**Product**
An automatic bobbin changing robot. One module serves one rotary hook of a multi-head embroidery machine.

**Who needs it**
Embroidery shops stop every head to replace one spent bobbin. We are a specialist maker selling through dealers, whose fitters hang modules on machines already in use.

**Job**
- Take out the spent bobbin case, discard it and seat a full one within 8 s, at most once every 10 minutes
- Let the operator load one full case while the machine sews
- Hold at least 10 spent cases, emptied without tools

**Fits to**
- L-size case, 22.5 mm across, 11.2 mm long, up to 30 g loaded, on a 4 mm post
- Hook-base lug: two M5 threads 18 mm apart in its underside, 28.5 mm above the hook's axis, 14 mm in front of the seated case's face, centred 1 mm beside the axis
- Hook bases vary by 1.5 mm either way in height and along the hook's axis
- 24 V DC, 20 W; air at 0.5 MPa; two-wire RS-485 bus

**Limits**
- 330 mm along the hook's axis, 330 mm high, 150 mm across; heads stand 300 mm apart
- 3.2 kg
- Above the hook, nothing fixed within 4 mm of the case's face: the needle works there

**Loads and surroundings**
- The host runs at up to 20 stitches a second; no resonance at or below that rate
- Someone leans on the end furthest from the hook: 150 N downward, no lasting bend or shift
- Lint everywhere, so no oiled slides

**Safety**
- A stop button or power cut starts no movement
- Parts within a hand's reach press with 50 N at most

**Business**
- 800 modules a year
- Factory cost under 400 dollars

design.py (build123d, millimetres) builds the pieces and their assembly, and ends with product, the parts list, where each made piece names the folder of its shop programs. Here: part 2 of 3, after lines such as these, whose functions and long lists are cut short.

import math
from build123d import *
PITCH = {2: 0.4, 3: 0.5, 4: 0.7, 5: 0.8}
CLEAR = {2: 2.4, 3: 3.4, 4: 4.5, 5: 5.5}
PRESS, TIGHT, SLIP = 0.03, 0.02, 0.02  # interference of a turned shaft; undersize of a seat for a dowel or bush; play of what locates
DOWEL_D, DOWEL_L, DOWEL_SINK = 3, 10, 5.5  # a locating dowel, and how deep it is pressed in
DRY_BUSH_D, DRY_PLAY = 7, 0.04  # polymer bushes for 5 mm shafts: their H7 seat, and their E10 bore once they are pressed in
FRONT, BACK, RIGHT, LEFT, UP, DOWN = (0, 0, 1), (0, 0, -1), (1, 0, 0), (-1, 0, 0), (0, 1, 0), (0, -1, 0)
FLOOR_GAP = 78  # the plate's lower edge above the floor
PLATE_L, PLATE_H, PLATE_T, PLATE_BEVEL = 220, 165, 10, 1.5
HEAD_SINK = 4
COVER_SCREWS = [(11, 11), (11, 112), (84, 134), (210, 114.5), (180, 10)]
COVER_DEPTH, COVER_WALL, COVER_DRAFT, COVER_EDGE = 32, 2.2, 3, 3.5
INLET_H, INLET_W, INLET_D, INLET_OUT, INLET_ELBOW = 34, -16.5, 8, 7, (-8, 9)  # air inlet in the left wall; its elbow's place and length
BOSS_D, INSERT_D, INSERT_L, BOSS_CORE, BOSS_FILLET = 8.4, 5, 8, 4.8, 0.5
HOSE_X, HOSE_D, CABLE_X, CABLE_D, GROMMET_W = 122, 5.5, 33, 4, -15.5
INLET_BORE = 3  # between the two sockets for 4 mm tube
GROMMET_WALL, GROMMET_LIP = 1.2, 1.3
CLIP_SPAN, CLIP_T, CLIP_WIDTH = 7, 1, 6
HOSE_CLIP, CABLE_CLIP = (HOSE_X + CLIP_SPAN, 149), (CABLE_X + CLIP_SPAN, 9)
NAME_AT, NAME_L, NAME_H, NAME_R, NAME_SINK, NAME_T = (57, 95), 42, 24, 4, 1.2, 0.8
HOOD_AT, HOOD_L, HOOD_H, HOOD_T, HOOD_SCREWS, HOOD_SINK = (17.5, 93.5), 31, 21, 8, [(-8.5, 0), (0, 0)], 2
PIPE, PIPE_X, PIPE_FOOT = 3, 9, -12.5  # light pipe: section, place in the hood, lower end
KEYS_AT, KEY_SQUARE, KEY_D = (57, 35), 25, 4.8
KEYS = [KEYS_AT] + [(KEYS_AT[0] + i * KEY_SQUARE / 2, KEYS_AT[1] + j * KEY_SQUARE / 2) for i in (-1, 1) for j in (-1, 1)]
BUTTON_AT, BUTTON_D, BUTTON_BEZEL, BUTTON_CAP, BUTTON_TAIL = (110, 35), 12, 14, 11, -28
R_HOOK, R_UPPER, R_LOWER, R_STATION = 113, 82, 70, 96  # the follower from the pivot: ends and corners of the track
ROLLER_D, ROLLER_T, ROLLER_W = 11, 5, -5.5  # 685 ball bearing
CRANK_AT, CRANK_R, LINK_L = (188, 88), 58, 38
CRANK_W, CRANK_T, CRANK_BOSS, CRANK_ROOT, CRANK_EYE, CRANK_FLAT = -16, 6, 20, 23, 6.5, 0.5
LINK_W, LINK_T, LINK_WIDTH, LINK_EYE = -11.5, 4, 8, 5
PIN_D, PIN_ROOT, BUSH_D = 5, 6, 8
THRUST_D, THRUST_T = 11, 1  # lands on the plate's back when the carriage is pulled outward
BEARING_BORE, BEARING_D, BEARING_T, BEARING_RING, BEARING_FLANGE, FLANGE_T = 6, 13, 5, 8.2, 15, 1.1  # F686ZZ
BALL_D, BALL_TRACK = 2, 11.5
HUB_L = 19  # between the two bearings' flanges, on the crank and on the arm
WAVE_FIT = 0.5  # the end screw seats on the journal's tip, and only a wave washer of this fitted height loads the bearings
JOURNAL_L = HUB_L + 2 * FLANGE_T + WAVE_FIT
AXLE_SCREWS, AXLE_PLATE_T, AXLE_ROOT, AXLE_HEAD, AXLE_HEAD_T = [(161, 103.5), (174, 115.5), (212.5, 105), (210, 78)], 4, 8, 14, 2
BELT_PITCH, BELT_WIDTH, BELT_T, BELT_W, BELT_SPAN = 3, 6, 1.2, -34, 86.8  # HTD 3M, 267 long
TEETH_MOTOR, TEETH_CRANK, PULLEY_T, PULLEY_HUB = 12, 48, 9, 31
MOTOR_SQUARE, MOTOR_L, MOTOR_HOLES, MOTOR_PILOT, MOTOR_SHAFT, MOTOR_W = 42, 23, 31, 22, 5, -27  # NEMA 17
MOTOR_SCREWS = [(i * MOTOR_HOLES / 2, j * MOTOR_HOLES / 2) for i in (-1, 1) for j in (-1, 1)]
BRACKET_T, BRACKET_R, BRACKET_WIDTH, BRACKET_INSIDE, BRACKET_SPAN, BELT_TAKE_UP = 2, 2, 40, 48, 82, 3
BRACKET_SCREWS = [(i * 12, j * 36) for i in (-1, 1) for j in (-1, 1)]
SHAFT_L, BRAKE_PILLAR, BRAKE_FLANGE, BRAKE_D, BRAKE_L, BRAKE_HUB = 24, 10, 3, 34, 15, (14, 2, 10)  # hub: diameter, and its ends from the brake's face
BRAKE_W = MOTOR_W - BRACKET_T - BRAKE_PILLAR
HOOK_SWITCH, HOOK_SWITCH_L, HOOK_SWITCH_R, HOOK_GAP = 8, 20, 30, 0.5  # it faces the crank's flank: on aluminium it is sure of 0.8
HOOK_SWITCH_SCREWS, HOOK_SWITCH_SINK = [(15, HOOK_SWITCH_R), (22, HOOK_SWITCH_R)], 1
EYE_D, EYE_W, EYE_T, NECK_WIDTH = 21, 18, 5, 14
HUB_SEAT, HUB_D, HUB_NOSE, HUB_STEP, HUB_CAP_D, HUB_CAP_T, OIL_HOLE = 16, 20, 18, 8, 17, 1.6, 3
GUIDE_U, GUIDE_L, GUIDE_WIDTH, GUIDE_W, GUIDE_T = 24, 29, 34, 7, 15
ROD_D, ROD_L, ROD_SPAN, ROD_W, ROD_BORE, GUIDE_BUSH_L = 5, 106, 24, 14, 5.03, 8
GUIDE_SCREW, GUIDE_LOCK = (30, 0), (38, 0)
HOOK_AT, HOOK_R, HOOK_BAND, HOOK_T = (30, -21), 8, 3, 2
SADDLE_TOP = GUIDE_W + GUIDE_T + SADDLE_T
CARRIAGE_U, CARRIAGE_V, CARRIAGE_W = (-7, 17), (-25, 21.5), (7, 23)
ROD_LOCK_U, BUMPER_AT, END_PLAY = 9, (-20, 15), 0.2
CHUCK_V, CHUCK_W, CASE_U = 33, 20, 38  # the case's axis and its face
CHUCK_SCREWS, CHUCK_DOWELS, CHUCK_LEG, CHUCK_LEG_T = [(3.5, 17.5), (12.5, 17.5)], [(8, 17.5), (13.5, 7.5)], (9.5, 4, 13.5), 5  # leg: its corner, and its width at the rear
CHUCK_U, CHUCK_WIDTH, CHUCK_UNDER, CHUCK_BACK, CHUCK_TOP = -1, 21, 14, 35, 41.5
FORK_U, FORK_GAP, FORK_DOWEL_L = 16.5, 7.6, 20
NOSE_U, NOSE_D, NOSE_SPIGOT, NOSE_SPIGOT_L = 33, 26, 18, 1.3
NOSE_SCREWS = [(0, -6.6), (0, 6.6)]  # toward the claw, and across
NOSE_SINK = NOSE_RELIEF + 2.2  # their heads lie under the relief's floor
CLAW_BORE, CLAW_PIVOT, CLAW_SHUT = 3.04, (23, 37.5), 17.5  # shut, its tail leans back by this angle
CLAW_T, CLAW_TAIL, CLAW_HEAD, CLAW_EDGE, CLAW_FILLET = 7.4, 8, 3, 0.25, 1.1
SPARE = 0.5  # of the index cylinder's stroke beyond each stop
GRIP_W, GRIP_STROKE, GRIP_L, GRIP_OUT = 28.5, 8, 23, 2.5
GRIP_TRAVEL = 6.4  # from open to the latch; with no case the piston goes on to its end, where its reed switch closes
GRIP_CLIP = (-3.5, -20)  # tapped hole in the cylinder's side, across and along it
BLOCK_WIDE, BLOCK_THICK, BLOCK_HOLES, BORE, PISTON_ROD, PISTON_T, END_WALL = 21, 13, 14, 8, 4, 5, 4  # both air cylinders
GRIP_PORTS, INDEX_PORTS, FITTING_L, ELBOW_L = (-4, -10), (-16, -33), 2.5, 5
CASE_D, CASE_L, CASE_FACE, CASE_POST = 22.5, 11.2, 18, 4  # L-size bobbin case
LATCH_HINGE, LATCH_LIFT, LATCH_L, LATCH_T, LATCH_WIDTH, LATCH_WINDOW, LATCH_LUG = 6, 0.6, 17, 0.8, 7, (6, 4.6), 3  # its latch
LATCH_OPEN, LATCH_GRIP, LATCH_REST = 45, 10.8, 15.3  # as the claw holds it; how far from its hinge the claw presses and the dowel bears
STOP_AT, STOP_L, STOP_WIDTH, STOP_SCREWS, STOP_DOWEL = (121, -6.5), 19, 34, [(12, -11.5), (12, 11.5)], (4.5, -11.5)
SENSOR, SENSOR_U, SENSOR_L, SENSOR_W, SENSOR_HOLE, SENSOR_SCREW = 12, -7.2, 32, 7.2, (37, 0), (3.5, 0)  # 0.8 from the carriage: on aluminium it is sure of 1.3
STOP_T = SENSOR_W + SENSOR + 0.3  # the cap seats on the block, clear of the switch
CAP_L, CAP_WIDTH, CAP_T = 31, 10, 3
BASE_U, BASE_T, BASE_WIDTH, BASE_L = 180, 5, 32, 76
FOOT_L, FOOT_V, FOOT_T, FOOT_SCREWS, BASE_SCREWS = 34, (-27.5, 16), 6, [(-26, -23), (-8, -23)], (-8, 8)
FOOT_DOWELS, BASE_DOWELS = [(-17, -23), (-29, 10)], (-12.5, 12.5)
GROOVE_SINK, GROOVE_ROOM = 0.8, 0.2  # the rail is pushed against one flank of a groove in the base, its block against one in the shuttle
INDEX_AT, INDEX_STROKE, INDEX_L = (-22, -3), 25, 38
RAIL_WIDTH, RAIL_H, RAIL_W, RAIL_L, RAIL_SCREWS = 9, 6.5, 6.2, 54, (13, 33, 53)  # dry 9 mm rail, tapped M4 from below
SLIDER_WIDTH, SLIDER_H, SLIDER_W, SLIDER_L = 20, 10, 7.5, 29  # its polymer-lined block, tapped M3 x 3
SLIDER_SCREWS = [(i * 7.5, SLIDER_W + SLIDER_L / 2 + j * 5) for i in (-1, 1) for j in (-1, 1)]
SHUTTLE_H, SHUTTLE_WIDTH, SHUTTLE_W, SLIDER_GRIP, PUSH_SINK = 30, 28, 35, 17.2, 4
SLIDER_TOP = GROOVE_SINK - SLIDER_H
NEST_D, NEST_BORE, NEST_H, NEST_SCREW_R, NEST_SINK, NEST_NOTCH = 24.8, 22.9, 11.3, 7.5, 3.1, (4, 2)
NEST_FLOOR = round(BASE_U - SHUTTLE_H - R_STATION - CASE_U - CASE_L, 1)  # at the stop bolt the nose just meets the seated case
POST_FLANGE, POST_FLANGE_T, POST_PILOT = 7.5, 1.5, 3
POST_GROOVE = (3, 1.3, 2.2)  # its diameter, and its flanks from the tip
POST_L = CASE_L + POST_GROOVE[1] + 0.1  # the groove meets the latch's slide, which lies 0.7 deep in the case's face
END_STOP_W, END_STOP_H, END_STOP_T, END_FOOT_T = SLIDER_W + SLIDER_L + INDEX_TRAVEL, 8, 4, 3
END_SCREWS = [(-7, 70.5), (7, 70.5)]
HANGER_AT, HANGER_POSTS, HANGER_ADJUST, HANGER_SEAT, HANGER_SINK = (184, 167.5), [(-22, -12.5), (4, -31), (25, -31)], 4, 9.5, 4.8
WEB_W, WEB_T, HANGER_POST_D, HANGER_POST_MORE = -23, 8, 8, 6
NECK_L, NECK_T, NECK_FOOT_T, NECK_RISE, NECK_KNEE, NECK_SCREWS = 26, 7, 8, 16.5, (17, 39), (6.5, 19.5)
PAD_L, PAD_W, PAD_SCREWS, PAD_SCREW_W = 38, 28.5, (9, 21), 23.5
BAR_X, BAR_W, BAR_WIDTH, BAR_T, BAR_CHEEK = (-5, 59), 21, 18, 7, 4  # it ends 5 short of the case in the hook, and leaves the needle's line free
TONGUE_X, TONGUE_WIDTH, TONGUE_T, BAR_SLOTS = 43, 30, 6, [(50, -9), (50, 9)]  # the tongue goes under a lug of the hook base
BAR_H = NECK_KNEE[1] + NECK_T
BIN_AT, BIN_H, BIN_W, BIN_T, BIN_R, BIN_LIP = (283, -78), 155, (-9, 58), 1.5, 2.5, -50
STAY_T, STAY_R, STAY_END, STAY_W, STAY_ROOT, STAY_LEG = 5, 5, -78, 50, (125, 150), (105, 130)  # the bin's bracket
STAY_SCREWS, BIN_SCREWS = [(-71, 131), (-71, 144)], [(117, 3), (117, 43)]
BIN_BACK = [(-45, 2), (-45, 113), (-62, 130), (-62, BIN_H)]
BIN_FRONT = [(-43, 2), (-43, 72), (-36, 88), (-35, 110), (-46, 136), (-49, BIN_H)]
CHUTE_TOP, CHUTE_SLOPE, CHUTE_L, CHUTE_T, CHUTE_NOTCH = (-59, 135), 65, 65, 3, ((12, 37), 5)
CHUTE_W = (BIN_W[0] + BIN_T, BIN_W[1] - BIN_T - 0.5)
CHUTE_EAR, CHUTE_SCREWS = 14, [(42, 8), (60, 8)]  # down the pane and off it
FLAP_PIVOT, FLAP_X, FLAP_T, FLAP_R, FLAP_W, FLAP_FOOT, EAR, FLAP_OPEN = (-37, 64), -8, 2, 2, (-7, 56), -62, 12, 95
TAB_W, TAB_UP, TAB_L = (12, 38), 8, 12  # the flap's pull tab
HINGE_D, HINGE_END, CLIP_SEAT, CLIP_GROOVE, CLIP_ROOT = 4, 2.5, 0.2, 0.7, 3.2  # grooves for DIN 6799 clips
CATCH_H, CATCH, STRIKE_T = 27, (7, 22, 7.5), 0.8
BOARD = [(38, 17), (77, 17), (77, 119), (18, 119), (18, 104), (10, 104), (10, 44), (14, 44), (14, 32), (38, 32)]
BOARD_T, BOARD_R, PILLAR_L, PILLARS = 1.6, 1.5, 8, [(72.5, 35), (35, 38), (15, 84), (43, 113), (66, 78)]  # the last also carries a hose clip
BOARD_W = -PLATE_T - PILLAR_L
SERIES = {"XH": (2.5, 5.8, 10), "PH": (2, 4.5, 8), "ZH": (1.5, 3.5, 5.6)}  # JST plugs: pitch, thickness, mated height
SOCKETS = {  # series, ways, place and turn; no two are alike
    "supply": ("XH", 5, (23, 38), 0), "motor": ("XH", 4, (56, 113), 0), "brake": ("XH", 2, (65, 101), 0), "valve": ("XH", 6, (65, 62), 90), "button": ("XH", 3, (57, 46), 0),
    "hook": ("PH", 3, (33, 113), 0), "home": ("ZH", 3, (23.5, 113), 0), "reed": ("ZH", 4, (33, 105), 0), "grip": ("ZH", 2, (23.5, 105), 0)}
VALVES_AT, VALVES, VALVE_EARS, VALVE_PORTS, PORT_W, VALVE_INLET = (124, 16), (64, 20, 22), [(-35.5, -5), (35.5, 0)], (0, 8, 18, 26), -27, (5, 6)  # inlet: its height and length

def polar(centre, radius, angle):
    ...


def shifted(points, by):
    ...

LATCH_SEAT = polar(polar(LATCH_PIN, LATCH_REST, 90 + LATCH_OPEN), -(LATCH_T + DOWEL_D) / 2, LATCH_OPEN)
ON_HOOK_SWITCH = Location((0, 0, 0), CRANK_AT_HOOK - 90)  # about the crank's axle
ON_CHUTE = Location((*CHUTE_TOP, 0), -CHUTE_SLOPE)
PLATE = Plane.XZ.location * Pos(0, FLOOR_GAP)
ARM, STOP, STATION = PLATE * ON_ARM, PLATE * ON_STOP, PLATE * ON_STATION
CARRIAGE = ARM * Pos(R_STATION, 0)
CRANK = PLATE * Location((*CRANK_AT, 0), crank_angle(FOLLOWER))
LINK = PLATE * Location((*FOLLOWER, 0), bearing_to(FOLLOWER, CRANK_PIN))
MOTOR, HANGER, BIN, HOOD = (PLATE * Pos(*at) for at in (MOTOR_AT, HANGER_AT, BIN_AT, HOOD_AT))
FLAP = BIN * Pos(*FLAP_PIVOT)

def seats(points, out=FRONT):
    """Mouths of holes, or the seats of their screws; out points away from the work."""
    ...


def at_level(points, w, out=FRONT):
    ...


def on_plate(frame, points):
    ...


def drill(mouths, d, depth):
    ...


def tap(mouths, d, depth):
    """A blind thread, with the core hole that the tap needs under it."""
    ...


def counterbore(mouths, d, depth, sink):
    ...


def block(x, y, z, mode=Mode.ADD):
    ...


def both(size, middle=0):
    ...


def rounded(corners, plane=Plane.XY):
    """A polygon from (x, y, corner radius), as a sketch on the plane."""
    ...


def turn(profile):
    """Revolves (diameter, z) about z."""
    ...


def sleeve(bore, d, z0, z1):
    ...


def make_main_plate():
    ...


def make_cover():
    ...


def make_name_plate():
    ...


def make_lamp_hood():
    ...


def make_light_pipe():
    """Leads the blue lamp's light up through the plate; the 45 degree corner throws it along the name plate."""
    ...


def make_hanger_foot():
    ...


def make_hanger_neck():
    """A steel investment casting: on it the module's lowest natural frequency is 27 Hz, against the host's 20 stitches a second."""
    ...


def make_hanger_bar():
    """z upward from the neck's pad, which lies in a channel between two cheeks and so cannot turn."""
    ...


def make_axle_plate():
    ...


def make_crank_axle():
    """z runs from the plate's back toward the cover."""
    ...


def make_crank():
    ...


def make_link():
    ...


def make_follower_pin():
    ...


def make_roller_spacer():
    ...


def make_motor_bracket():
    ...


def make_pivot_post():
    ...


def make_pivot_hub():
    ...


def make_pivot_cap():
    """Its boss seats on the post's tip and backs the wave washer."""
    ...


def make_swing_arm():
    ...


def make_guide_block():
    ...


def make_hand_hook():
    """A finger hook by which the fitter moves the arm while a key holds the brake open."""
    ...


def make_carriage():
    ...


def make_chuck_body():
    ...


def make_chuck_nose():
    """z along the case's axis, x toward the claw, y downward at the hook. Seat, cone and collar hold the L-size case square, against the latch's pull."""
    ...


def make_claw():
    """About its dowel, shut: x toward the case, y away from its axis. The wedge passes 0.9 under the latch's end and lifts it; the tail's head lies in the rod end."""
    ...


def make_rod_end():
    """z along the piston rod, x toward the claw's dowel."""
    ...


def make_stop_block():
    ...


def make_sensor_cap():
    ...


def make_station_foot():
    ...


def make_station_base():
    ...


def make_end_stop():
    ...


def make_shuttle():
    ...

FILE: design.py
def make_nest():
    """A cup for the L-size case, standing on z = 0; the notch takes the case's horn."""
    with BuildPart() as nest:
        turn([(0, 0), (NEST_D - 0.6, 0), (NEST_D, 0.3), (NEST_D, NEST_H), (NEST_BORE + 1, NEST_H), (NEST_BORE, NEST_H - 0.5), (NEST_BORE, NEST_FLOOR), (0, NEST_FLOOR)])
        drill(at_level([(0, 0)], NEST_FLOOR), CASE_POST, NEST_FLOOR)
        drill(at_level([(0, 0)], NEST_FLOOR), POST_FLANGE + 0.1, POST_FLANGE_T)
        counterbore(at_level([(x, 0) for x in both(2 * NEST_SCREW_R)], NEST_FLOOR), 3, NEST_FLOOR, NEST_SINK)
        block(both(NEST_NOTCH[0]), (-NEST_D, 0), (NEST_H - NEST_NOTCH[1], NEST_H), Mode.SUBTRACT)
    return nest.part


def make_case_post():
    """A copy of the hook's centre post: its tip stands through the window of the case's latch, whose slide catches in the groove."""
    seat, tip, d, root = NEST_FLOOR - POST_FLANGE_T, NEST_FLOOR + POST_L, CASE_POST - 0.05, CASE_POST + PRESS
    neck, near, far = POST_GROOVE
    with BuildPart() as post:
        turn([(0, -POST_PILOT), (root - 0.6, -POST_PILOT), (root, 0.3 - POST_PILOT), (root, seat), (POST_FLANGE, seat), (POST_FLANGE, NEST_FLOOR), (d, NEST_FLOOR),
              (d, tip - far), (neck, tip - far), (neck, tip - near), (d, tip - near), (d, tip - 0.8), (d - 1.6, tip), (0, tip)])
    return post.part


# ================================================================ bin
def make_bin():
    (w0, w1), t, r = BIN_W, BIN_T, BIN_R
    bend = r + t
    with BuildPart() as bin_:
        across = Plane.XZ.offset(-bend)
        extrude(rounded([(-bend - 1, w0, 0), (0, w0, bend), (0, w1, bend), (-bend - 1, w1, 0), (-bend - 1, w1 - t, 0), (-t, w1 - t, r), (-t, w0 + t, r), (-bend - 1, w0 + t, 0)], across), bend - BIN_H)
        for w, edge in ((w0, BIN_BACK), (w1 - t, BIN_FRONT)):
            extrude(rounded(bin_wall(edge), Plane.XY.offset(w)), t)
        extrude(rounded([(0, bend + 1, 0), (0, 0, bend), (-bend - 2, 0, 0), (-bend - 2, t, 0), (-t, t, r), (-t, bend + 1, 0)], Plane.XY.offset(w0 + bend)), w1 - w0 - 2 * bend)
        block((BIN_LIP, -bend - 2), (0, t), BIN_W)
        drill(at_level([FLAP_PIVOT], w1), HINGE_D + 0.2, w1 - w0)
        drill(seats([(0, h, w) for h, w in BIN_SCREWS], RIGHT), CLEAR[3], t)
        drill(at_level(on_plate(ON_CHUTE, CHUTE_SCREWS), w0 + t), CLEAR[3], t)
    return bin_.part


def bin_wall(edge):
    """A side wall of the bin, from the end of its bend to its free edge."""
    bend = BIN_R + BIN_T
    return [(-bend - 1, BIN_H, 0), (-bend - 1, bend, 0), (-bend - 2, bend, 0), (-bend - 2, edge[0][1], 0)] + [(x, h, 1.5) for x, h in edge]


def make_bin_bracket():
    """Runs from the plate's back behind the bin and round its corner; two screws clamp the bin's wall to it"""
    t, r, back, (low, high) = STAY_T, STAY_R, -PLATE_T, STAY_LEG
    with BuildPart() as bracket:
        extrude(rounded([(-r - 1, back, 0), (0, back, r), (0, STAY_W, 0), (t, STAY_W, 0), (t, back - t, r + t), (-r - 1, back - t, 0)], Plane.XZ.offset(-low)), low - high)
        extrude(rounded(bracket_arm(), Plane.XY.offset(back)), -t)
        drill(at_level(STAY_SCREWS, back), CLEAR[4], t)
        drill(seats([(t, h, w) for h, w in BIN_SCREWS], RIGHT), 3, t)
    return bracket.part


def bracket_arm():
    """The part of the bin's bracket that lies along the plate."""
    (root_low, root_high), (low, high), end = STAY_ROOT, STAY_LEG, -STAY_R - 1
    return [(end, low, 0), (end, high, 0), (-28, high, 5), (-48, root_high, 5), (STAY_END, root_high, 2), (STAY_END, root_low, 2), (-55, root_low, 5), (-35, low, 5)]


def make_chute():
    """A clear pane across the bin's open side, which leads the falling case past the flap and its pin. x runs down it from its upper edge."""
    t, (w0, w1), (notch, depth) = CHUTE_T, CHUTE_W, CHUTE_NOTCH
    with BuildPart() as chute:
        extrude(rounded([(-t, w1, 0), (-t, w0, 2 * t), (CHUTE_EAR, w0, 0), (CHUTE_EAR, w0 + t, 0), (0, w0 + t, t), (0, w1, 0)], Plane.YZ), CHUTE_L)
        block((0, depth), (-t, 0), notch, Mode.SUBTRACT)
        drill(at_level(CHUTE_SCREWS, w0 + t), CLEAR[3], t)
    return chute.part


def make_flap():
    """About its hinge pin. The pin lies behind the pane, so that the flap falls shut."""
    (w0, w1), x, t, r = FLAP_W, FLAP_X, FLAP_T, FLAP_R
    bend, tip, tab = r + t, EAR / 2, FLAP_FOOT + TAB_UP
    with BuildPart() as flap:
        extrude(rounded([(tip, w0, 0), (x, w0, bend), (x, w1, bend), (tip, w1, 0), (tip, w1 - t, 0), (x + t, w1 - t, r), (x + t, w0 + t, r), (tip, w0 + t, 0)], Plane.XZ), tip, both=True)
        block((x, x + t), (-tip - t, -tip), (w0 + bend, w1 - bend))
        block((x, x + t), (FLAP_FOOT, -tip - t), FLAP_W)
        block((x, x + t), (FLAP_FOOT, tab + bend + 1), (TAB_W[0] - t, TAB_W[1] + t), Mode.SUBTRACT)
        pull = [(x, tab + bend + 1, 0), (x, tab + t, r), (x - TAB_L, tab + t, 0), (x - TAB_L, tab, 0), (x + t, tab, bend), (x + t, tab + bend + 1, 0)]
        extrude(rounded(pull, Plane.XY.offset(TAB_W[0])), TAB_W[1] - TAB_W[0])
        drill(at_level([(0, 0)], w1), HINGE_D + 0.3, w1 - w0)
    return flap.part


def make_hinge_pin():
    (w0, w1), d = BIN_W, HINGE_D
    end = [(0, HINGE_END), (d - 0.6, HINGE_END), (d, HINGE_END - 0.3), (d, CLIP_SEAT + CLIP_GROOVE), (CLIP_ROOT, CLIP_SEAT + CLIP_GROOVE), (CLIP_ROOT, CLIP_SEAT), (d, CLIP_SEAT)]
    with BuildPart() as pin:
        turn([(across, w0 - z) for across, z in end] + [(across, w1 + z) for across, z in end[::-1]])
    return pin.part


def make_strike():
    with BuildPart() as strike:
        with BuildSketch():
            RectangleRounded(CATCH[1] - 2, CATCH[2] - 1, 1)
        extrude(amount=STRIKE_T)
    return strike.part


# ================================================================ head board
def make_head_board():
    """Seen from the cover, so x runs the other way; the keys and the lamp stand on its underside."""
    with BuildPart() as board:
        extrude(rounded([(-x, h, BOARD_R) for x, h in BOARD]), BOARD_T)
        drill(at_level([(-x, h) for x, h in PILLARS], BOARD_T), 3.2, BOARD_T)
    return board.part


# ================================================================ bought parts
def make_cap_screw(d, length):
    head, key = {2: (3.8, 1.5), 3: (5.5, 2.5), 4: (7, 3), 5: (8.5, 4)}[d]
    with BuildPart() as screw:
        turn([(0, -length), (0.78 * d, -length), (d, 0.12 * d - length), (d, 0), (head, 0), (head, 0.9 * d), (0.9 * head, d), (0, d)])
        hex_socket(key, d, 0.55 * d)
    return screw.part


def make_button_screw(length):
    with BuildPart() as screw:
        turn([(0, -length), (2.3, -length), (3, 0.36 - length), (3, 0), (5.7, 0), (5.7, 0.3), (5, 0.85), (4, 1.35), (2.8, 1.65), (0, 1.65)])
        hex_socket(2, 1.65, 1.1)
    return screw.part


def make_countersunk_screw(length):
    with BuildPart() as screw:
        turn([(0, -length), (3.1, -length), (4, 0.48 - length), (4, -2.48), (8.96, 0), (0, 0)])
        hex_socket(2.5, 0, 1.6)
    return screw.part


def make_set_screw(d, length):
    with BuildPart() as screw:
        turn([(0, -length), (0.78 * d, -length), (d, 0.12 * d - length), (d, 0), (0, 0)])
        hex_socket(d / 2, 0, 0.55 * d)
    return screw.part


def hexagon(across, z):
    with BuildSketch(Plane.XY.offset(z)) as shape:
        RegularPolygon(across / 2, 6, major_radius=False)
    return shape.sketch


def hex_socket(across, top, depth):
    extrude(hexagon(across, top), -depth, mode=Mode.SUBTRACT)


def make_hex_bolt():
    with BuildPart() as bolt:
        extrude(hexagon(7, 0), 2.8)
        turn([(0, -12), (3.1, -12), (4, -11.5), (4, 0), (0, 0)])
    return bolt.part


def make_nut(d, across, height):
    with BuildPart() as nut:
        extrude(hexagon(across, 0), height)
        drill(at_level([(0, 0)], height), d, height)
    return nut.part


def make_ring(bore, d, length):
    """Washers, bushes, inserts and the rings of the roller."""
    with BuildPart() as ring:
        sleeve(bore, d, min(0, length), max(0, length))
    return ring.part


def make_pin(d, length):
    """Dowels and guide rods."""
    with BuildPart() as pin:
        turn([(0, 0), (0.8 * d, 0), (d, 0.1 * d), (d, length - 0.1 * d), (0.8 * d, length), (0, length)])
    return pin.part


def make_e_clip():
    with BuildPart() as clip:
        sleeve(CLIP_ROOT, 7, 0, 0.6)
        block((0, 4), both(2.7), (0, 0.6), Mode.SUBTRACT)
    return clip.part


def make_inner_ring():
    """The balls are drawn as a rib that runs in the outer ring"""
    with BuildPart() as ring:
        sleeve(BEARING_BORE, BEARING_RING, 0, BEARING_T)
        sleeve(BEARING_BORE, BALL_TRACK, *both(BALL_D, BEARING_T / 2))
    return ring.part


def make_flanged_ring():
    (near, far), inside = both(BALL_D + 0.04, BEARING_T / 2), BEARING_RING + 0.4
    with BuildPart() as ring:
        turn([(inside, 0), (BEARING_FLANGE, 0), (BEARING_FLANGE, FLANGE_T), (BEARING_D, FLANGE_T), (BEARING_D, BEARING_T), (inside, BEARING_T),
              (inside, far), (BALL_TRACK + 0.1, far), (BALL_TRACK + 0.1, near), (inside, near)])
    return ring.part


def make_motor():
    with BuildPart() as motor:
        with BuildSketch() as section:
            Rectangle(MOTOR_SQUARE, MOTOR_SQUARE)
            chamfer(section.vertices(), 4)
        extrude(amount=-MOTOR_L)
        sleeve(MOTOR_SHAFT + 0.1, MOTOR_PILOT, 0, 2)
        drill(at_level([(0, 0)], 0), MOTOR_SHAFT + 0.1, MOTOR_L - 2)
        drill(at_level(MOTOR_SCREWS, 0), 3, 4.5)
    return motor.part


def make_motor_shaft():
    with BuildPart() as shaft:
        turn([(0, 2.1 - MOTOR_L), (MOTOR_SHAFT, 2.1 - MOTOR_L), (MOTOR_SHAFT, SHAFT_L), (0, SHAFT_L)])
        block((2, 3), both(6), (MOTOR_W - BELT_W - PULLEY_T / 2, SHAFT_L), Mode.SUBTRACT)
    return shaft.part


def make_brake():
    """Its flange has the NEMA 17 holes and stands on z = 0."""
    with BuildPart() as brake:
        with BuildSketch() as flange:
            Rectangle(MOTOR_SQUARE, MOTOR_SQUARE)
            chamfer(flange.vertices(), 4)
        extrude(amount=BRAKE_FLANGE)
        turn([(0, 0), (BRAKE_D, 0), (BRAKE_D, BRAKE_L), (0, BRAKE_L)])
        drill(at_level([(0, 0)], 0, BACK), BRAKE_HUB[0] + 0.1, BRAKE_L - 2)
        drill(at_level(MOTOR_SCREWS, BRAKE_FLANGE), CLEAR[3], BRAKE_FLANGE)
    return brake.part


def make_brake_hub():
    d, z0, z1 = BRAKE_HUB
    with BuildPart() as hub:
        sleeve(MOTOR_SHAFT, d, z0, z1)
        block((2, 3), both(3.2), (z0, z1))
    return hub.part


def tip_diameter(teeth):
    return teeth * BELT_PITCH / math.pi - 0.76


def toothed_rim(teeth):
    d, half = tip_diameter(teeth), PULLEY_T / 2
    with BuildSketch() as rim:
        Circle(d / 2)
        with PolarLocations(d / 2 - 0.3, teeth):
            Circle(0.95, mode=Mode.SUBTRACT)
    extrude(rim.sketch, half - 1, both=True)
    for z in (-half, half - 1):
        turn([(0, z), (d + 4, z), (d + 4, z + 1), (0, z + 1)])


def make_motor_pulley():
    with BuildPart() as pulley:
        toothed_rim(TEETH_MOTOR)
        drill(at_level([(0, 0)], PULLEY_T / 2), MOTOR_SHAFT, PULLEY_T)
        block((2, 3), both(3.2), both(PULLEY_T))
    return pulley.part


PULLEY_FOOT = CRANK_W - CRANK_T - BELT_W
PULLEY_LOCK = (PULLEY_FOOT + PULLEY_T / 2) / 2


def make_crank_pulley():
    with BuildPart() as pulley:
        toothed_rim(TEETH_CRANK)
        sleeve(CRANK_BOSS, PULLEY_HUB, PULLEY_T / 2, PULLEY_FOOT)
        drill(at_level([(0, 0)], PULLEY_FOOT), CRANK_BOSS, PULLEY_FOOT + PULLEY_T)
        drill(seats([(-PULLEY_HUB / 2, 0, PULLEY_LOCK)], LEFT), 4, PULLEY_HUB / 2)
    return pulley.part


def make_belt():
    def loop(more):
        small, large = tip_diameter(TEETH_MOTOR) / 2 + more, tip_diameter(TEETH_CRANK) / 2 + more
        lean, far = math.degrees(math.acos((small - large) / BELT_SPAN)), (BELT_SPAN, 0)
        with BuildSketch() as shape:
            with BuildLine():
                a = ThreePointArc(polar((0, 0), small, lean), (-small, 0), polar((0, 0), small, -lean))
                b = ThreePointArc(polar(far, large, -lean), (BELT_SPAN + large, 0), polar(far, large, lean))
                Line(a @ 1, b @ 0)
                Line(b @ 1, a @ 0)
            make_face()
        return shape.sketch

    with BuildPart() as belt:  # its teeth are left off
        extrude(loop(BELT_T), BELT_WIDTH / 2, both=True)
        extrude(loop(0), BELT_WIDTH / 2, both=True, mode=Mode.SUBTRACT)
    return belt.part


def make_air_cylinder(length, stroke, ports, on_chuck):
    """A block cylinder: its face on z = 0, the rod along +z, the ports toward -x, a groove for reed switches on each side."""
    with BuildPart() as cylinder:
        with BuildSketch():
            RectangleRounded(BLOCK_WIDE, BLOCK_THICK, 1)
        extrude(amount=-length)
        drill(at_level([(0, 0)], 0), PISTON_ROD + 0.1, END_WALL)
        drill(at_level([(0, 0)], -END_WALL), BORE, stroke + PISTON_T)
        drill(at_level([(x, 0) for x in both(BLOCK_HOLES)], 0), *((CLEAR[3], length) if on_chuck else (3, 7)))
        for y in both(BLOCK_THICK):
            block(both(BLOCK_WIDE), both(2, y), both(1.5, 1 - length / 2), Mode.SUBTRACT)
        with Locations(seats([(-BLOCK_WIDE / 2, 0, z) for z in ports], LEFT)):  # barbed M3 fittings
            Cylinder(2.4, 2 * FITTING_L if on_chuck else FITTING_L, align=(Align.CENTER, Align.CENTER, Align.MIN))
        if on_chuck:  # they are elbows here
            with Locations(seats([(-BLOCK_WIDE / 2 - FITTING_L, 0, z) for z in ports], UP)):
                Cylinder(1.2, ELBOW_L, align=(Align.CENTER, Align.CENTER, Align.MIN))
            drill(seats([(GRIP_CLIP[0], BLOCK_THICK / 2, GRIP_CLIP[1])], UP), 3, 5)
    return cylinder.part


def make_piston(travel, out, stud):
    """With this travel left to its outer end; the rod ends in an M3 stud or an M3 hole."""
    end = [(3, out), (3, out + 5), (0, out + 5)] if stud else [(3, out), (3, out - 7), (0, out - 7)]
    back = -END_WALL - travel - PISTON_T
    with BuildPart() as piston:
        turn([(0, back), (BORE - 0.1, back), (BORE - 0.1, back + PISTON_T), (PISTON_ROD, back + PISTON_T), (PISTON_ROD, out), *end])
    return piston.part


def make_rail():
    with BuildPart() as rail:
        block((-RAIL_H, 0), both(RAIL_WIDTH), (RAIL_W, RAIL_W + RAIL_L))
        for v in both(RAIL_WIDTH):
            block((-5.4, -3.8), both(1.6, v), (RAIL_W, RAIL_W + RAIL_L), Mode.SUBTRACT)
        drill(seats([(0, 0, w) for w in RAIL_SCREWS], RIGHT), 4, RAIL_H)
    return rail.part


def make_rail_block():
    along = (SLIDER_W, SLIDER_W + SLIDER_L)
    with BuildPart() as slider:
        block((-SLIDER_H, -2), both(SLIDER_WIDTH), along)
        block((-RAIL_H - 0.05, 0), both(RAIL_WIDTH + 0.1), along, Mode.SUBTRACT)
        for v in both(RAIL_WIDTH):
            block((-5.35, -3.85), both(1.5, v), along)
        tap(seats([(-SLIDER_H, v, w) for v, w in SLIDER_SCREWS], LEFT), 3, 3)
    return slider.part


def make_home_switch():
    with BuildPart() as switch:
        with BuildSketch(Plane.YZ):
            RectangleRounded(SENSOR, SENSOR, 0.6)
        extrude(amount=SENSOR_L)
        drill(at_level([(SENSOR_SCREW[0] - SENSOR_U, 0)], SENSOR / 2), 3.2, SENSOR)
    return switch.part


def make_hook_switch():
    face = CRANK_EYE + HOOK_GAP
    with BuildPart() as switch:
        block((face, face + HOOK_SWITCH_L), both(HOOK_SWITCH, HOOK_SWITCH_R), (0, -HOOK_SWITCH))
        counterbore(at_level(HOOK_SWITCH_SCREWS, -HOOK_SWITCH, BACK), 2, HOOK_SWITCH, HOOK_SWITCH_SINK)
    return switch.part


def make_valves():
    length, height, depth = VALVES
    with BuildPart() as valves:
        block(both(length), both(height), (0, -depth))
        block(both(length), both(0.8), (-depth + 6, -depth), Mode.SUBTRACT)
        for x, y in VALVE_EARS:
            block(both(7, x), both(10, y), (0, -3))
        drill(at_level(VALVE_EARS, 0), CLEAR[3], 3)
        with Locations(seats([(x, height / 2, PORT_W + PLATE_T) for x in VALVE_PORTS], UP)):  # push-in outlets
            Cylinder(2.8, 3, align=(Align.CENTER, Align.CENTER, Align.MIN))
        with Locations(seats([(length / 2, 0, -depth + 9)], RIGHT)):  # exhaust silencer
            Cylinder(2.5, 0.8, align=(Align.CENTER, Align.CENTER, Align.MIN))
        with Locations(seats([(-length / 2, VALVE_INLET[0], PORT_W + PLATE_T)], LEFT)):  # push-in inlet for 4 mm tube
            Cylinder(4, VALVE_INLET[1], align=(Align.CENTER, Align.CENTER, Align.MIN))
    return valves.part


def make_air_inlet():
    """A bulkhead elbow for 4 mm tube: z outward from the wall's outer face, the elbow along x."""
    z, length = INLET_ELBOW
    with BuildPart() as inlet:
        turn([(0, z - 3.5), (INLET_D, z - 3.5), (INLET_D, INLET_OUT - 2), (7, INLET_OUT - 2), (7, INLET_OUT), (4, INLET_OUT), (4, -3), (0, -3)])
        extrude(hexagon(10, -COVER_WALL), -2)
        with Locations(seats([(0, 0, z)], RIGHT)):
            Cylinder(3.3, length, align=(Align.CENTER, Align.CENTER, Align.MIN))
        drill(at_level([(0, 0)], 0), INLET_BORE, 1.5 - z)
        for d, depth in ((4, length - 3), (INLET_BORE, length)):
            drill(seats([(length, 0, z)], RIGHT), d, depth)
    return inlet.part


def make_supply_plug():
    """A moulded M8 plug; the cable enters at z = 0."""
    with BuildPart() as plug:
        turn([(0, 0), (6, 0), (7, 10), (10, 12), (10, 32), (8, 32), (8, 38), (0, 38)])
    return plug.part


def make_stop_button():
    with BuildPart() as button:
        with BuildSketch():
            RectangleRounded(BUTTON_BEZEL, BUTTON_BEZEL, 1.5)
        extrude(amount=4)
        turn([(0, BUTTON_TAIL), (10, BUTTON_TAIL), (10, -16), (BUTTON_D, -16), (BUTTON_D, 0), (0, 0)])
        drill(at_level([(0, 0)], 4), BUTTON_CAP, 3)
    return button.part


def make_button_cap():
    with BuildPart() as cap:
        turn([(0, 1), (BUTTON_CAP, 1), (BUTTON_CAP, 5.5), (7, 5.5), (5.5, 4.8), (0, 4.8)])
    return cap.part


def make_key():
    with BuildPart() as key:
        block(both(6), both(6), (0, 3.5))
        turn([(0, 3.5), (3.5, 3.5), (3.5, 13), (KEY_D, 13), (KEY_D, 0.2 - BOARD_W), (KEY_D - 0.8, 0.6 - BOARD_W), (0, 0.6 - BOARD_W)])
    return key.part


def make_pillar(length):
    with BuildPart() as pillar:
        extrude(hexagon(5, 0), length)
        turn([(0, -6), (3, -6), (3, 0), (0, 0)])
        drill(at_level([(0, 0)], length), 3, 6)
    return pillar.part


def make_plug(use):
    """A keyed JST header with its plug."""
    series, ways, *_ = SOCKETS[use]
    pitch, thick, high = SERIES[series]
    with BuildPart() as plug:
        block(both(pitch * (ways + 1)), both(thick), (0, 0.7 * high))
        block(both(pitch * (ways + 0.3)), both(0.7 * thick), (0.7 * high, high))
    return plug.part


def make_grommet(d):
    seat, half = d + 2 * GROMMET_WALL, COVER_WALL / 2
    lip = seat + 2 * GROMMET_LIP
    with BuildPart() as grommet:
        turn([(d, -half - 1), (lip, -half - 1), (lip, -half), (seat, -half), (seat, half), (lip, half), (lip, half + 1), (d, half + 1)])
        block((0, lip), both(0.2), both(2 * half + 2), Mode.SUBTRACT)  # slit, to go on a lead that has its plugs
    return grommet.part


def make_cable_clip(d):
    """The screw's hole is the origin; the loop stands toward -x."""
    loop = (-CLIP_SPAN, -GROMMET_W - PLATE_T)
    with BuildPart() as clip:
        with BuildSketch(Plane.XZ):
            with Locations(loop):
                Circle(d / 2 + CLIP_T)
            with Locations((-CLIP_SPAN - 1.5, 0)):
                Rectangle(CLIP_SPAN + 5, 2 * CLIP_T, align=Align.MIN)
                Rectangle(3, loop[1], align=Align.MIN)
            with Locations(loop):
                Circle(d / 2, mode=Mode.SUBTRACT)
        extrude(amount=CLIP_WIDTH / 2, both=True)
        drill(at_level([(0, 0)], 2 * CLIP_T), CLEAR[3], 2 * CLIP_T)
    return clip.part


def make_catch():
    with BuildPart() as catch:
        block((0, CATCH[0]), both(CATCH[1]), (0, -CATCH[2]))
    return catch.part


def make_bobbin_case():
    """A loaded case: z along its axis from the face, x toward the latch's free end."""
    bevel = (CASE_D - CASE_FACE) / 2
    with BuildPart() as case:
        turn([(CASE_POST + 0.05, 0), (CASE_FACE, 0), (CASE_D, bevel), (CASE_D, CASE_L), (21, CASE_L), (21, 2.6), (20.5, 2.6), (20.5, CASE_L), (CASE_POST + 0.05, CASE_L)])
        block(both(3), (0.5 - CASE_D / 2, -NEST_D / 2), (3, 6))
        block(both(2, -LATCH_HINGE), both(LATCH_LUG), (-LATCH_LIFT - LATCH_T / 2, 0))
    return case.part


def make_case_latch():
    """The case's latch lever, along x from its hinge; the slide and its spring stay inside the case"""
    half = LATCH_T / 2
    with BuildPart() as latch:
        block((0, LATCH_L), both(LATCH_WIDTH), (-half, half))
        Cylinder(half, LATCH_WIDTH, rotation=(90, 0, 0))
        block((-1, 1.6), both(LATCH_LUG + 0.1), (-half, half), Mode.SUBTRACT)
        block(both(LATCH_WINDOW[0], LATCH_HINGE), both(LATCH_WINDOW[1]), (-half, half), Mode.SUBTRACT)
    return latch.part


# ================================================================ places and lists
def frame(origin, x, z):
    return Plane(origin=origin, x_dir=x, z_dir=z).location


def point(place, *xyz):
    return [round(v, 3) for v in (place * Pos(*xyz)).position]


def way(place, *xyz):
    return [round(v, 4) for v in (place * Pos(*xyz)).position - place.position]


def copies(name, count, first=1):
    return [f"{name}-{k}" for k in range(first, first + count)]


def threads(mouths, d, depth, male=False, pitch=None):
    return [{"male": male, "d": d, "pitch": pitch or PITCH[d], "from": point(m, 0, 0, 0), "to": point(m, 0, 0, -depth)} for m in mouths]


if __name__ == "__main__":
    flipped = Rot(0, 180, 0)
    m3 = {length: make_cap_screw(3, length) for length in (6, 8, 12, 16, 30)}
    m4 = {length: make_cap_screw(4, length) for length in (10, 12)}
    button_screw, washer, hanger_washer = make_button_screw(6), make_ring(3.2, 7, 0.5), make_ring(4.3, 9, 0.8)
    inner_ring, outer_ring, wave_washer = make_inner_ring(), make_flanged_ring(), make_ring(BEARING_BORE + 0.1, BEARING_RING, -WAVE_FIT)
    on_post = [ARM * Pos(0, 0, EYE_W - FLANGE_T), ARM * Pos(0, 0, EYE_W + HUB_L + FLANGE_T) * flipped]

    on_axle = [CRANK * Pos(0, 0, CRANK_W + FLANGE_T) * flipped, CRANK * Pos(0, 0, CRANK_W - HUB_L - FLANGE_T)]
    ends = [on_post[0] * Pos(0, 0, JOURNAL_L), on_axle[0] * Pos(0, 0, JOURNAL_L), LINK * Pos(0, 0, CARRIAGE_W[1] + END_PLAY)]
    brake = MOTOR * Pos(0, 0, BRAKE_W) * flipped
    hook_switch = PLATE * Pos(*CRANK_AT, -PLATE_T - AXLE_PLATE_T) * ON_HOOK_SWITCH
    grip = CARRIAGE * frame((CHUCK_U, CHUCK_V, GRIP_W), UP, RIGHT)
    nose = CARRIAGE * frame((NOSE_U, CHUCK_V, CHUCK_W), FRONT, RIGHT)
    case = nose * Pos(0, 0, CASE_U - NOSE_U)
    latch = case * Location((-LATCH_HINGE, 0, -LATCH_LIFT), (0, LATCH_OPEN, 0))
    index, rail = STATION * Pos(*INDEX_AT), STATION * Pos(GROOVE_SINK, 0)
    nest = STATION * frame((-SHUTTLE_H, 0, CHUCK_W), BACK, LEFT)
    chute = BIN * ON_CHUTE
    board = PLATE * Pos(0, 0, BOARD_W) * flipped
    plugs = {use: board * Location((-x, h, BOARD_T), angle) for use, (_, _, (x, h), angle) in SOCKETS.items()}
    _, supply_thick, supply_long = SERIES["XH"]
    supply_plug = PLATE * seats([(CABLE_X - 20, 5 - FLOOR_GAP, GROMMET_W)], LEFT)[0]
    clips = [PLATE * Pos(*at, -PLATE_T) * Rot(180, 0, 0) for at in (HOSE_CLIP, CABLE_CLIP)] + [board * Pos(-PILLARS[-1][0], PILLARS[-1][1], BOARD_T)]
    chuck_clip = grip * frame((GRIP_CLIP[0], BLOCK_THICK / 2, GRIP_CLIP[1]), RIGHT, UP)
    draft = math.tan(math.radians(COVER_DRAFT))
    wall = COVER_WALL / 2 - (GROMMET_W + PLATE_T) * draft
    inlet = PLATE * frame((-(INLET_W + PLATE_T) * draft, INLET_H, INLET_W), (draft, -1, -1), (-1, 0, -draft))
    bar = HANGER * frame((0, BAR_H, BAR_W), RIGHT, UP)
    catch = (FLAP_X + FLAP_T, CATCH_H - FLAP_PIVOT[1])
    dowel, fork_dowel, rod = make_pin(DOWEL_D, DOWEL_L), make_pin(DOWEL_D, FORK_DOWEL_L), make_pin(ROD_D, ROD_L)
    key, pillar, brake_pillar, hose_clip = make_key(), make_pillar(PILLAR_L), make_pillar(BRAKE_PILLAR), make_cable_clip(HOSE_D)
    guide_bush = make_ring(ROD_D + DRY_PLAY, DRY_BUSH_D + PRESS, -GUIDE_BUSH_L)

    assembly = Compound(children=[
        PLATE * make_main_plate(),  # Main plate-1
        PLATE * make_cover(),  # Cover-1
        *[PLATE * s * make_ring(4, INSERT_D, -INSERT_L) for s in at_level(COVER_SCREWS, -PLATE_T)],  # Cover insert
        *[PLATE * s * m4[12] for s in at_level(COVER_SCREWS, -HEAD_SINK)],  # Cover screw
        PLATE * Pos(*NAME_AT, -NAME_SINK) * make_name_plate(),  # Name plate-1
        HOOD * make_lamp_hood(),  # Lamp hood-1
        HOOD * frame((PIPE_X, PIPE / 2, 0), RIGHT, DOWN) * make_light_pipe(),  # Light pipe-1
        *[HOOD * s * m3[12] for s in at_level(HOOD_SCREWS, HOOD_SINK - PLATE_T, BACK)],  # Hood screw
        PLATE * Pos(*BUTTON_AT) * make_stop_button(),  # Stop button-1
        PLATE * Pos(*BUTTON_AT) * make_button_cap(),  # Stop button cap-1
        PLATE * Pos(*BUTTON_AT, -PLATE_T) * flipped * make_nut(BUTTON_D, 14, 2.5),  # Stop button nut-1
        HANGER * make_hanger_foot(),  # Hanger foot-1
        *[HANGER * s * hanger_washer for s in at_level(HANGER_POSTS, -HANGER_SINK)],  # Hanger washer
        *[HANGER * s * m4[12] for s in at_level(HANGER_POSTS, 0.8 - HANGER_SINK)],  # Hanger screw
        HANGER * make_hanger_neck(),  # Hanger neck-1
        *[HANGER * s * make_countersunk_screw(16) for s in seats([(x, NECK_FOOT_T - 0.02, WEB_W - WEB_T / 2) for x in NECK_SCREWS], UP)],  # Neck screw
        bar * make_hanger_bar(),  # Hanger bar-1
        *[bar * s * m4[12] for s in at_level([(x, BAR_W - PAD_SCREW_W) for x in PAD_SCREWS], -NECK_T, BACK)],  # Bar screw
        *[bar * s * make_ring(5.3, 10, 1) for s in at_level(BAR_SLOTS, -BAR_CHEEK, BACK)],  # Mounting washer
        *[bar * s * make_cap_screw(5, 12) for s in at_level(BAR_SLOTS, -BAR_CHEEK - 1, BACK)],  # Mounting screw
        PLATE * Pos(*CRANK_AT, -PLATE_T - AXLE_PLATE_T) * make_axle_plate(),  # Axle plate-1
        *[PLATE * s * m4[10] for s in at_level(AXLE_SCREWS, -HEAD_SINK)],  # Axle plate screw
        PLATE * Pos(*CRANK_AT, -PLATE_T) * flipped * make_crank_axle(),  # Crank axle-1
        hook_switch * make_hook_switch(),  # Hook switch-1
        *[hook_switch * s * make_cap_screw(2, 10) for s in at_level(HOOK_SWITCH_SCREWS, HOOK_SWITCH_SINK - HOOK_SWITCH, BACK)],  # Hook switch screw
        CRANK * make_crank(),  # Crank-1
        CRANK * Pos(CRANK_R, 0, LINK_W - 10) * make_pin(PIN_D, 10),  # Crank pin-1
        CRANK * Pos(0, 0, BELT_W) * make_crank_pulley(),  # Crank pulley-1
        CRANK * seats([(CRANK_FLAT - CRANK_BOSS / 2 - 6, 0, BELT_W + PULLEY_LOCK)], LEFT)[0] * make_set_screw(4, 6),  # Pulley set screw-1
        *[place * inner_ring for place in on_post + on_axle],  # Bearing inner ring
        *[place * outer_ring for place in on_post + on_axle],  # Bearing outer ring
        *[place * wave_washer for place in ends[:2]],  # Wave washer
        ends[0] * make_pivot_cap(),  # Pivot cap-1
        ends[1] * make_ring(3.2, 9, 0.8),  # Axle washer-1
        ends[2] * washer,  # End washer-1
        *[place * Pos(0, 0, under) * button_screw for place, under in zip(ends, (HUB_CAP_T, 0.8))],  # End screw
        ends[2] * Pos(0, 0, 0.5) * m3[6],  # Follower screw-1
        LINK * Pos(0, 0, LINK_W - LINK_T) * make_link(),  # Link-1
        LINK * Pos(LINK_L, 0, LINK_W - LINK_T) * make_ring(PIN_D + DRY_PLAY, DRY_BUSH_D + PRESS, LINK_T),  # Link bush-1
        LINK * make_follower_pin(),  # Follower pin-1
        LINK * Pos(0, 0, LINK_W) * make_ring(PIN_ROOT + 0.2, THRUST_D, THRUST_T),  # Thrust washer-1
        LINK * Pos(0, 0, ROLLER_W) * make_ring(PIN_D, 6.9, ROLLER_T),  # Roller inner ring-1
        LINK * Pos(0, 0, ROLLER_W) * make_ring(7.3, ROLLER_D, ROLLER_T),  # Cam roller-1
        LINK * Pos(0, 0, ROLLER_W + ROLLER_T) * make_roller_spacer(),  # Roller spacer-1
        MOTOR * make_motor_bracket(),  # Motor bracket-1
        *[MOTOR * s * washer for s in at_level(BRACKET_SCREWS, -PLATE_T - BRACKET_T, BACK)],  # Bracket washer
        *[MOTOR * s * m3[8] for s in at_level(BRACKET_SCREWS, -PLATE_T - BRACKET_T - 0.5, BACK)],  # Bracket screw
        MOTOR * Pos(0, 0, MOTOR_W) * flipped * make_motor(),  # Motor-1
        MOTOR * Pos(0, 0, MOTOR_W) * flipped * make_motor_shaft(),  # Motor shaft-1
        *[MOTOR * s * brake_pillar for s in at_level(MOTOR_SCREWS, MOTOR_W - BRACKET_T, BACK)],  # Brake pillar
        MOTOR * Pos(0, 0, BELT_W) * flipped * make_motor_pulley(),  # Motor pulley-1
        MOTOR * Pos(0, 0, BELT_W) * make_belt(),  # Belt-1
        brake * make_brake(),  # Brake-1
        brake * make_brake_hub(),  # Brake hub-1
        *[brake * s * make_button_screw(8) for s in at_level(MOTOR_SCREWS, BRAKE_FLANGE)],  # Brake screw
        ARM * make_pivot_post(),  # Pivot post-1
        ARM * Pos(0, 0, -PLATE_T) * flipped * make_cap_screw(5, 16),  # Post screw-1
        ARM * Pos(0, 0, EYE_W) * make_pivot_hub(),  # Pivot hub-1
        ARM * make_swing_arm(),  # Swing arm-1
        ARM * make_guide_block(),  # Guide block-1
        *[ARM * s * guide_bush for u, out in ((GUIDE_U, LEFT), (GUIDE_U + GUIDE_L, RIGHT)) for s in seats([(u, v, ROD_W) for v in both(ROD_SPAN)], out)],  # Guide bush
        ARM * Pos(0, 0, SADDLE_TOP) * make_hand_hook(),  # Hand hook-1
        ARM * Pos(*GUIDE_SCREW, SADDLE_TOP + HOOK_T) * make_cap_screw(5, 16),  # Guide screw-1
        ARM * Pos(*GUIDE_LOCK, SADDLE_TOP + HOOK_T) * m3[16],  # Guide lock screw-1
        CARRIAGE * make_carriage(),  # Carriage-1
        CARRIAGE * Pos(0, 0, CARRIAGE_W[0]) * make_ring(PIN_D, BUSH_D, CARRIAGE_W[1] - CARRIAGE_W[0]),  # Carriage bush-1
        *[CARRIAGE * s * rod for s in seats([(CARRIAGE_U[1], v, ROD_W) for v in both(ROD_SPAN)], LEFT)],  # Guide rod
        *[CARRIAGE * s * make_set_screw(3, 6) for s in at_level([(ROD_LOCK_U, v) for v in both(ROD_SPAN)], ROD_W + ROD_D / 2 + 6)],  # Rod set screw
        CARRIAGE * frame((STOP_AT[0] - R_STATION - 2.8, *BUMPER_AT), UP, RIGHT) * make_hex_bolt(),  # Stop bolt-1
        CARRIAGE * frame((CARRIAGE_U[1], *BUMPER_AT), UP, RIGHT) * make_nut(4, 7, 2),  # Stop bolt nut-1
        CARRIAGE * make_chuck_body(),  # Chuck body-1
        *[CARRIAGE * s * m3[12] for s in at_level(CHUCK_SCREWS, CARRIAGE_W[1] + CHUCK_LEG_T)],  # Chuck screw
        *[CARRIAGE * s * dowel for s in at_level(CHUCK_DOWELS, CARRIAGE_W[1] - DOWEL_SINK)],  # Carriage dowel
        nose * make_chuck_nose(),  # Chuck nose-1
        *[nose * s * make_cap_screw(2, 6) for s in at_level(NOSE_SCREWS, CASE_U - NOSE_U - NOSE_SINK)],  # Nose screw
        *[CARRIAGE * s * fork_dowel for s in seats([(u, CHUCK_V - FORK_DOWEL_L / 2, w) for u, w in (CLAW_PIVOT, LATCH_SEAT)], UP)],  # Chuck dowel
        CARRIAGE * frame((CLAW_PIVOT[0], CHUCK_V + CLAW_T / 2, CLAW_PIVOT[1]), RIGHT, DOWN) * make_claw(),  # Claw-1
        grip * make_air_cylinder(GRIP_L, GRIP_STROKE, GRIP_PORTS, True),  # Grip cylinder-1
        grip * make_piston(GRIP_TRAVEL, GRIP_OUT, True),  # Grip piston-1
        *[grip * s * m3[30] for s in at_level([(x, 0) for x in both(BLOCK_HOLES)], -GRIP_L, BACK)],  # Grip cylinder screw
        CARRIAGE * frame((CHUCK_U + GRIP_OUT, CHUCK_V, GRIP_W), FRONT, RIGHT) * make_rod_end(),  # Rod end-1
        case * make_bobbin_case(),  # Bobbin case-1
        latch * make_case_latch(),  # Case latch-1
        STOP * make_stop_block(),  # Stop block-1
        STOP * Pos(*STOP_DOWEL, -DOWEL_SINK) * dowel,  # Stop block dowel-1
        STOP * Pos(SENSOR_U, 0, SENSOR_W + SENSOR / 2) * make_home_switch(),  # Home switch-1
        STOP * Pos(*SENSOR_SCREW, SENSOR_W + SENSOR) * m3[16],  # Home switch screw-1
        STOP * Pos(STOP_SCREWS[0][0], 0, STOP_T) * make_sensor_cap(),  # Sensor cap-1
        *[STOP * s * m3[30] for s in at_level(STOP_SCREWS, STOP_T + CAP_T)],  # Stop block screw
        STATION * make_station_foot(),  # Station foot-1
        *[STATION * s * m4[12] for s in at_level(FOOT_SCREWS, FOOT_T)],  # Station screw
        *[STATION * s * dowel for s in at_level(FOOT_DOWELS, -DOWEL_SINK)],  # Station dowel
        index * make_air_cylinder(INDEX_L, INDEX_STROKE, INDEX_PORTS, False),  # Index cylinder-1
        index * make_piston(INDEX_STROKE - SPARE, FOOT_T, False),  # Index piston-1
        *[index * s * m3[8] for s in at_level([(x, 0) for x in both(BLOCK_HOLES)], FOOT_T - 3.2)],  # Index cylinder screw
        STATION * make_station_base(),  # Station base-1
        *[STATION * s * m3[12] for s in seats([(BASE_T, v, FOOT_T / 2) for v in BASE_SCREWS], RIGHT)],  # Base screw
        *[STATION * s * dowel for s in seats([(-DOWEL_SINK, v, FOOT_T / 2) for v in BASE_DOWELS], RIGHT)],  # Base dowel
        rail * make_rail(),  # Rail-1
        rail * make_rail_block(),  # Rail block-1
        *[STATION * s * m4[10] for s in seats([(BASE_T, 0, w) for w in RAIL_SCREWS], RIGHT)],  # Rail screw
        STATION * make_end_stop(),  # End stop-1
        *[STATION * s * m3[8] for s in seats([(-END_FOOT_T, v, w) for v, w in END_SCREWS], LEFT)],  # End stop screw
        STATION * make_shuttle(),  # Shuttle-1
        *[STATION * s * make_button_screw(20) for s in seats([(SLIDER_TOP - SLIDER_GRIP, v, w) for v, w in SLIDER_SCREWS], LEFT)],  # Shuttle screw
        index * Pos(0, 0, SHUTTLE_W - PUSH_SINK) * m3[30],  # Piston screw-1
        nest * make_nest(),  # Nest-1
        nest * make_case_post(),  # Case post-1
        *[nest * s * m3[6] for s in at_level([(x, 0) for x in both(2 * NEST_SCREW_R)], NEST_FLOOR - NEST_SINK)],  # Nest screw
        BIN * make_bin(),  # Bin-1
        BIN * make_bin_bracket(),  # Bin bracket-1
        *[BIN * s * m4[10] for s in at_level(STAY_SCREWS, -PLATE_T - STAY_T, BACK)],  # Bin bracket screw
        *[BIN * s * button_screw for s in seats([(-BIN_T, h, w) for h, w in BIN_SCREWS], LEFT)],  # Bin screw
        chute * make_chute(),  # Chute-1
        *[chute * s * make_button_screw(10) for s in at_level(CHUTE_SCREWS, BIN_W[0], BACK)],  # Chute screw
        *[chute * s * make_nut(3, 5.5, 4) for s in at_level(CHUTE_SCREWS, CHUTE_W[0] + CHUTE_T)],  # Chute nut
        FLAP * make_flap(),  # Flap-1
        FLAP * make_hinge_pin(),  # Hinge pin-1
        *[FLAP * s * Pos(0, 0, CLIP_SEAT + 0.05) * make_e_clip() for s in at_level([(0, 0)], BIN_W[0], BACK) + at_level([(0, 0)], BIN_W[1])],  # Hinge clip
        FLAP * frame((*catch, FLAP_W[1] - CATCH[2] / 2), UP, RIGHT) * make_strike(),  # Strike-1
        FLAP * Pos(catch[0] + STRIKE_T, catch[1], BIN_W[1] - BIN_T) * make_catch(),  # Magnetic catch-1
        board * make_head_board(),  # Head board-1
        *[PLATE * s * pillar for s in at_level(PILLARS, -PLATE_T, BACK)],  # Board pillar
        *[PLATE * s * button_screw for s in at_level(PILLARS[:-1], BOARD_W - BOARD_T, BACK)],  # Board screw
        *[PLATE * s * key for s in at_level(KEYS, BOARD_W)],  # Key
        plugs["valve"] * make_plug("valve"),  # Six-way plug-1
        plugs["supply"] * Pos(0, supply_long / 2, supply_thick / 2) * Rot(90, 0, 0) * make_plug("supply"),  # Five-way plug-1
        plugs["motor"] * make_plug("motor"),  # Four-way plug-1
        plugs["button"] * make_plug("button"),  # Three-way plug-1
        plugs["brake"] * make_plug("brake"),  # Two-way plug-1
        plugs["hook"] * make_plug("hook"),  # Hook switch plug-1
        plugs["home"] * make_plug("home"),  # Home switch plug-1
        plugs["reed"] * make_plug("reed"),  # Shuttle reed plug-1
        plugs["grip"] * make_plug("grip"),  # Grip reed plug-1
        supply_plug * make_supply_plug(),  # Supply plug-1
        PLATE * Pos(*VALVES_AT, -PLATE_T) * make_valves(),  # Valve manifold-1
        *[PLATE * s * m3[8] for s in at_level(shifted(VALVE_EARS, VALVES_AT), -PLATE_T - 3, BACK)],  # Valve screw
        PLATE * seats([(HOSE_X, PLATE_H - wall, GROMMET_W)], UP)[0] * make_grommet(HOSE_D),  # Hose grommet-1
        PLATE * seats([(CABLE_X, wall, GROMMET_W)], UP)[0] * make_grommet(CABLE_D),  # Cable grommet-1
        inlet * make_air_inlet(),  # Air inlet-1
        inlet * make_nut(INLET_D, 10, 2),  # Air inlet nut-1
        *[place * hose_clip for place in (clips[0], clips[2], chuck_clip)],  # Hose clip
        clips[1] * make_cable_clip(CABLE_D),  # Cable clip-1
        *[place * Pos(0, 0, 2 * CLIP_T) * m3[8] for place in clips],  # Clip screw
        chuck_clip * Pos(0, 0, 2 * CLIP_T) * m3[6],  # Chuck clip screw-1
    ])

    OUT, IN, ALONG, ABOVE, BELOW = way(PLATE, 0, 0, 1), way(PLATE, 0, 0, -1), [1, 0, 0], [0, 0, 1], [0, 0, -1]
    U, BACK_U, V, BACK_V = way(ARM, 1, 0, 0), way(ARM, -1, 0, 0), way(ARM, 0, 1, 0), way(ARM, 0, -1, 0)
    ALU, STEEL, STAINLESS, FREE_STEEL = "aluminium 6061-T6", "mild steel S235", "stainless steel 303", "free-cutting steel 11SMnPb30"
    STRONG_ALU, TOUGH_STEEL = "aluminium 7075-T6", "alloy steel 42CrMo4"  # the steel is bought quenched and tempered
    GREY, CREAM, DARK = "#6b6b68 paint", "#d9d3bd paint", "blackened steel"

    def made(name, material, finish, **more):
        return {name: {"folder": name.lower().replace(" ", "_"), "material": material, "finish": finish, **more}}

    def standard(size, *names, finish=DARK):
        return {name: {"bought": size, "finish": finish} for name in names}

    def unit(name, sold_as, material, finish, grams, **more):
        return {name: {"bought": sold_as, "material": material, "finish": finish, "grams": grams, **more}}

    def put(names, source=None, travel=30, **more):
        return {"put": [names] if isinstance(names, str) else names, **({"from": source, "travel": travel} if source else {}), **more}

    def group(name, *steps):
        return {"group": name, "steps": list(steps)}

    def bearing(k):
        return [f"Bearing inner ring-{k}", f"Bearing outer ring-{k}"]

    def lead(d, *places, finish="black rubber"):
        """Places are (x, h, w) on the plate, or a body with its point."""
        return {"d": d, "finish": finish, "through": [p if isinstance(p, list) else ["frame", point(PLATE, *p)] for p in places]}

    def on(body, place, *xyz):
        return [body, point(place, *xyz)]

    def from_plug(use):
        series, _, at, _ = SOCKETS[use]
        return [(*at, BOARD_W - BOARD_T - SERIES[series][2] - gap) for gap in (0, 1)]

    def from_valve(port):
        x, h = VALVES_AT[0] + VALVE_PORTS[port], VALVES_AT[1] + VALVES[1] / 2 + 3
        return (x, h, PORT_W), (x, h + 4, PORT_W)

    def to_port(z):
        return [on("frame", index, -BLOCK_WIDE / 2 - FITTING_L - gap, 0, z) for gap in (1, 0)]

    def in_clip(body, place, *along):
        return [on(body, place, -CLIP_SPAN, y, -GROMMET_W - PLATE_T) for y in along]

    STEPPER = "NEMA 17 stepper motor 42 x 42 x 23, 1.8 deg, 1 A, 0.17 N m, D shaft 24 long"
    BRAKE = "spring-applied power-off brake with NEMA 17 flange, 5 mm D bore, 0.14 N m, 24 V 5 W"
    GRIP_UNIT = "double-acting block air cylinder, 8 mm bore, 8 mm stroke, with one reed switch"
    INDEX_UNIT = "double-acting block air cylinder, 8 mm bore, 25 mm stroke, with two reed switches"
    BUTTON = "latching illuminated push button, 12 mm, square, 1 NC, 24 V 3 A"
    FLANGED, GUIDEWAY = "flanged ball bearing F686ZZ 6 x 13 x 5", "dry-running 9 mm rail, anodised, 54 long, with polymer-lined block 20 x 29 x 10"
    CASE = "L-size bobbin case with its sprung latch and a wound bobbin"
    STEPS, CLEAR_OF_NEST, MIDWAY, OVER_BIN = 66, 8, 44, 57  # places along the track
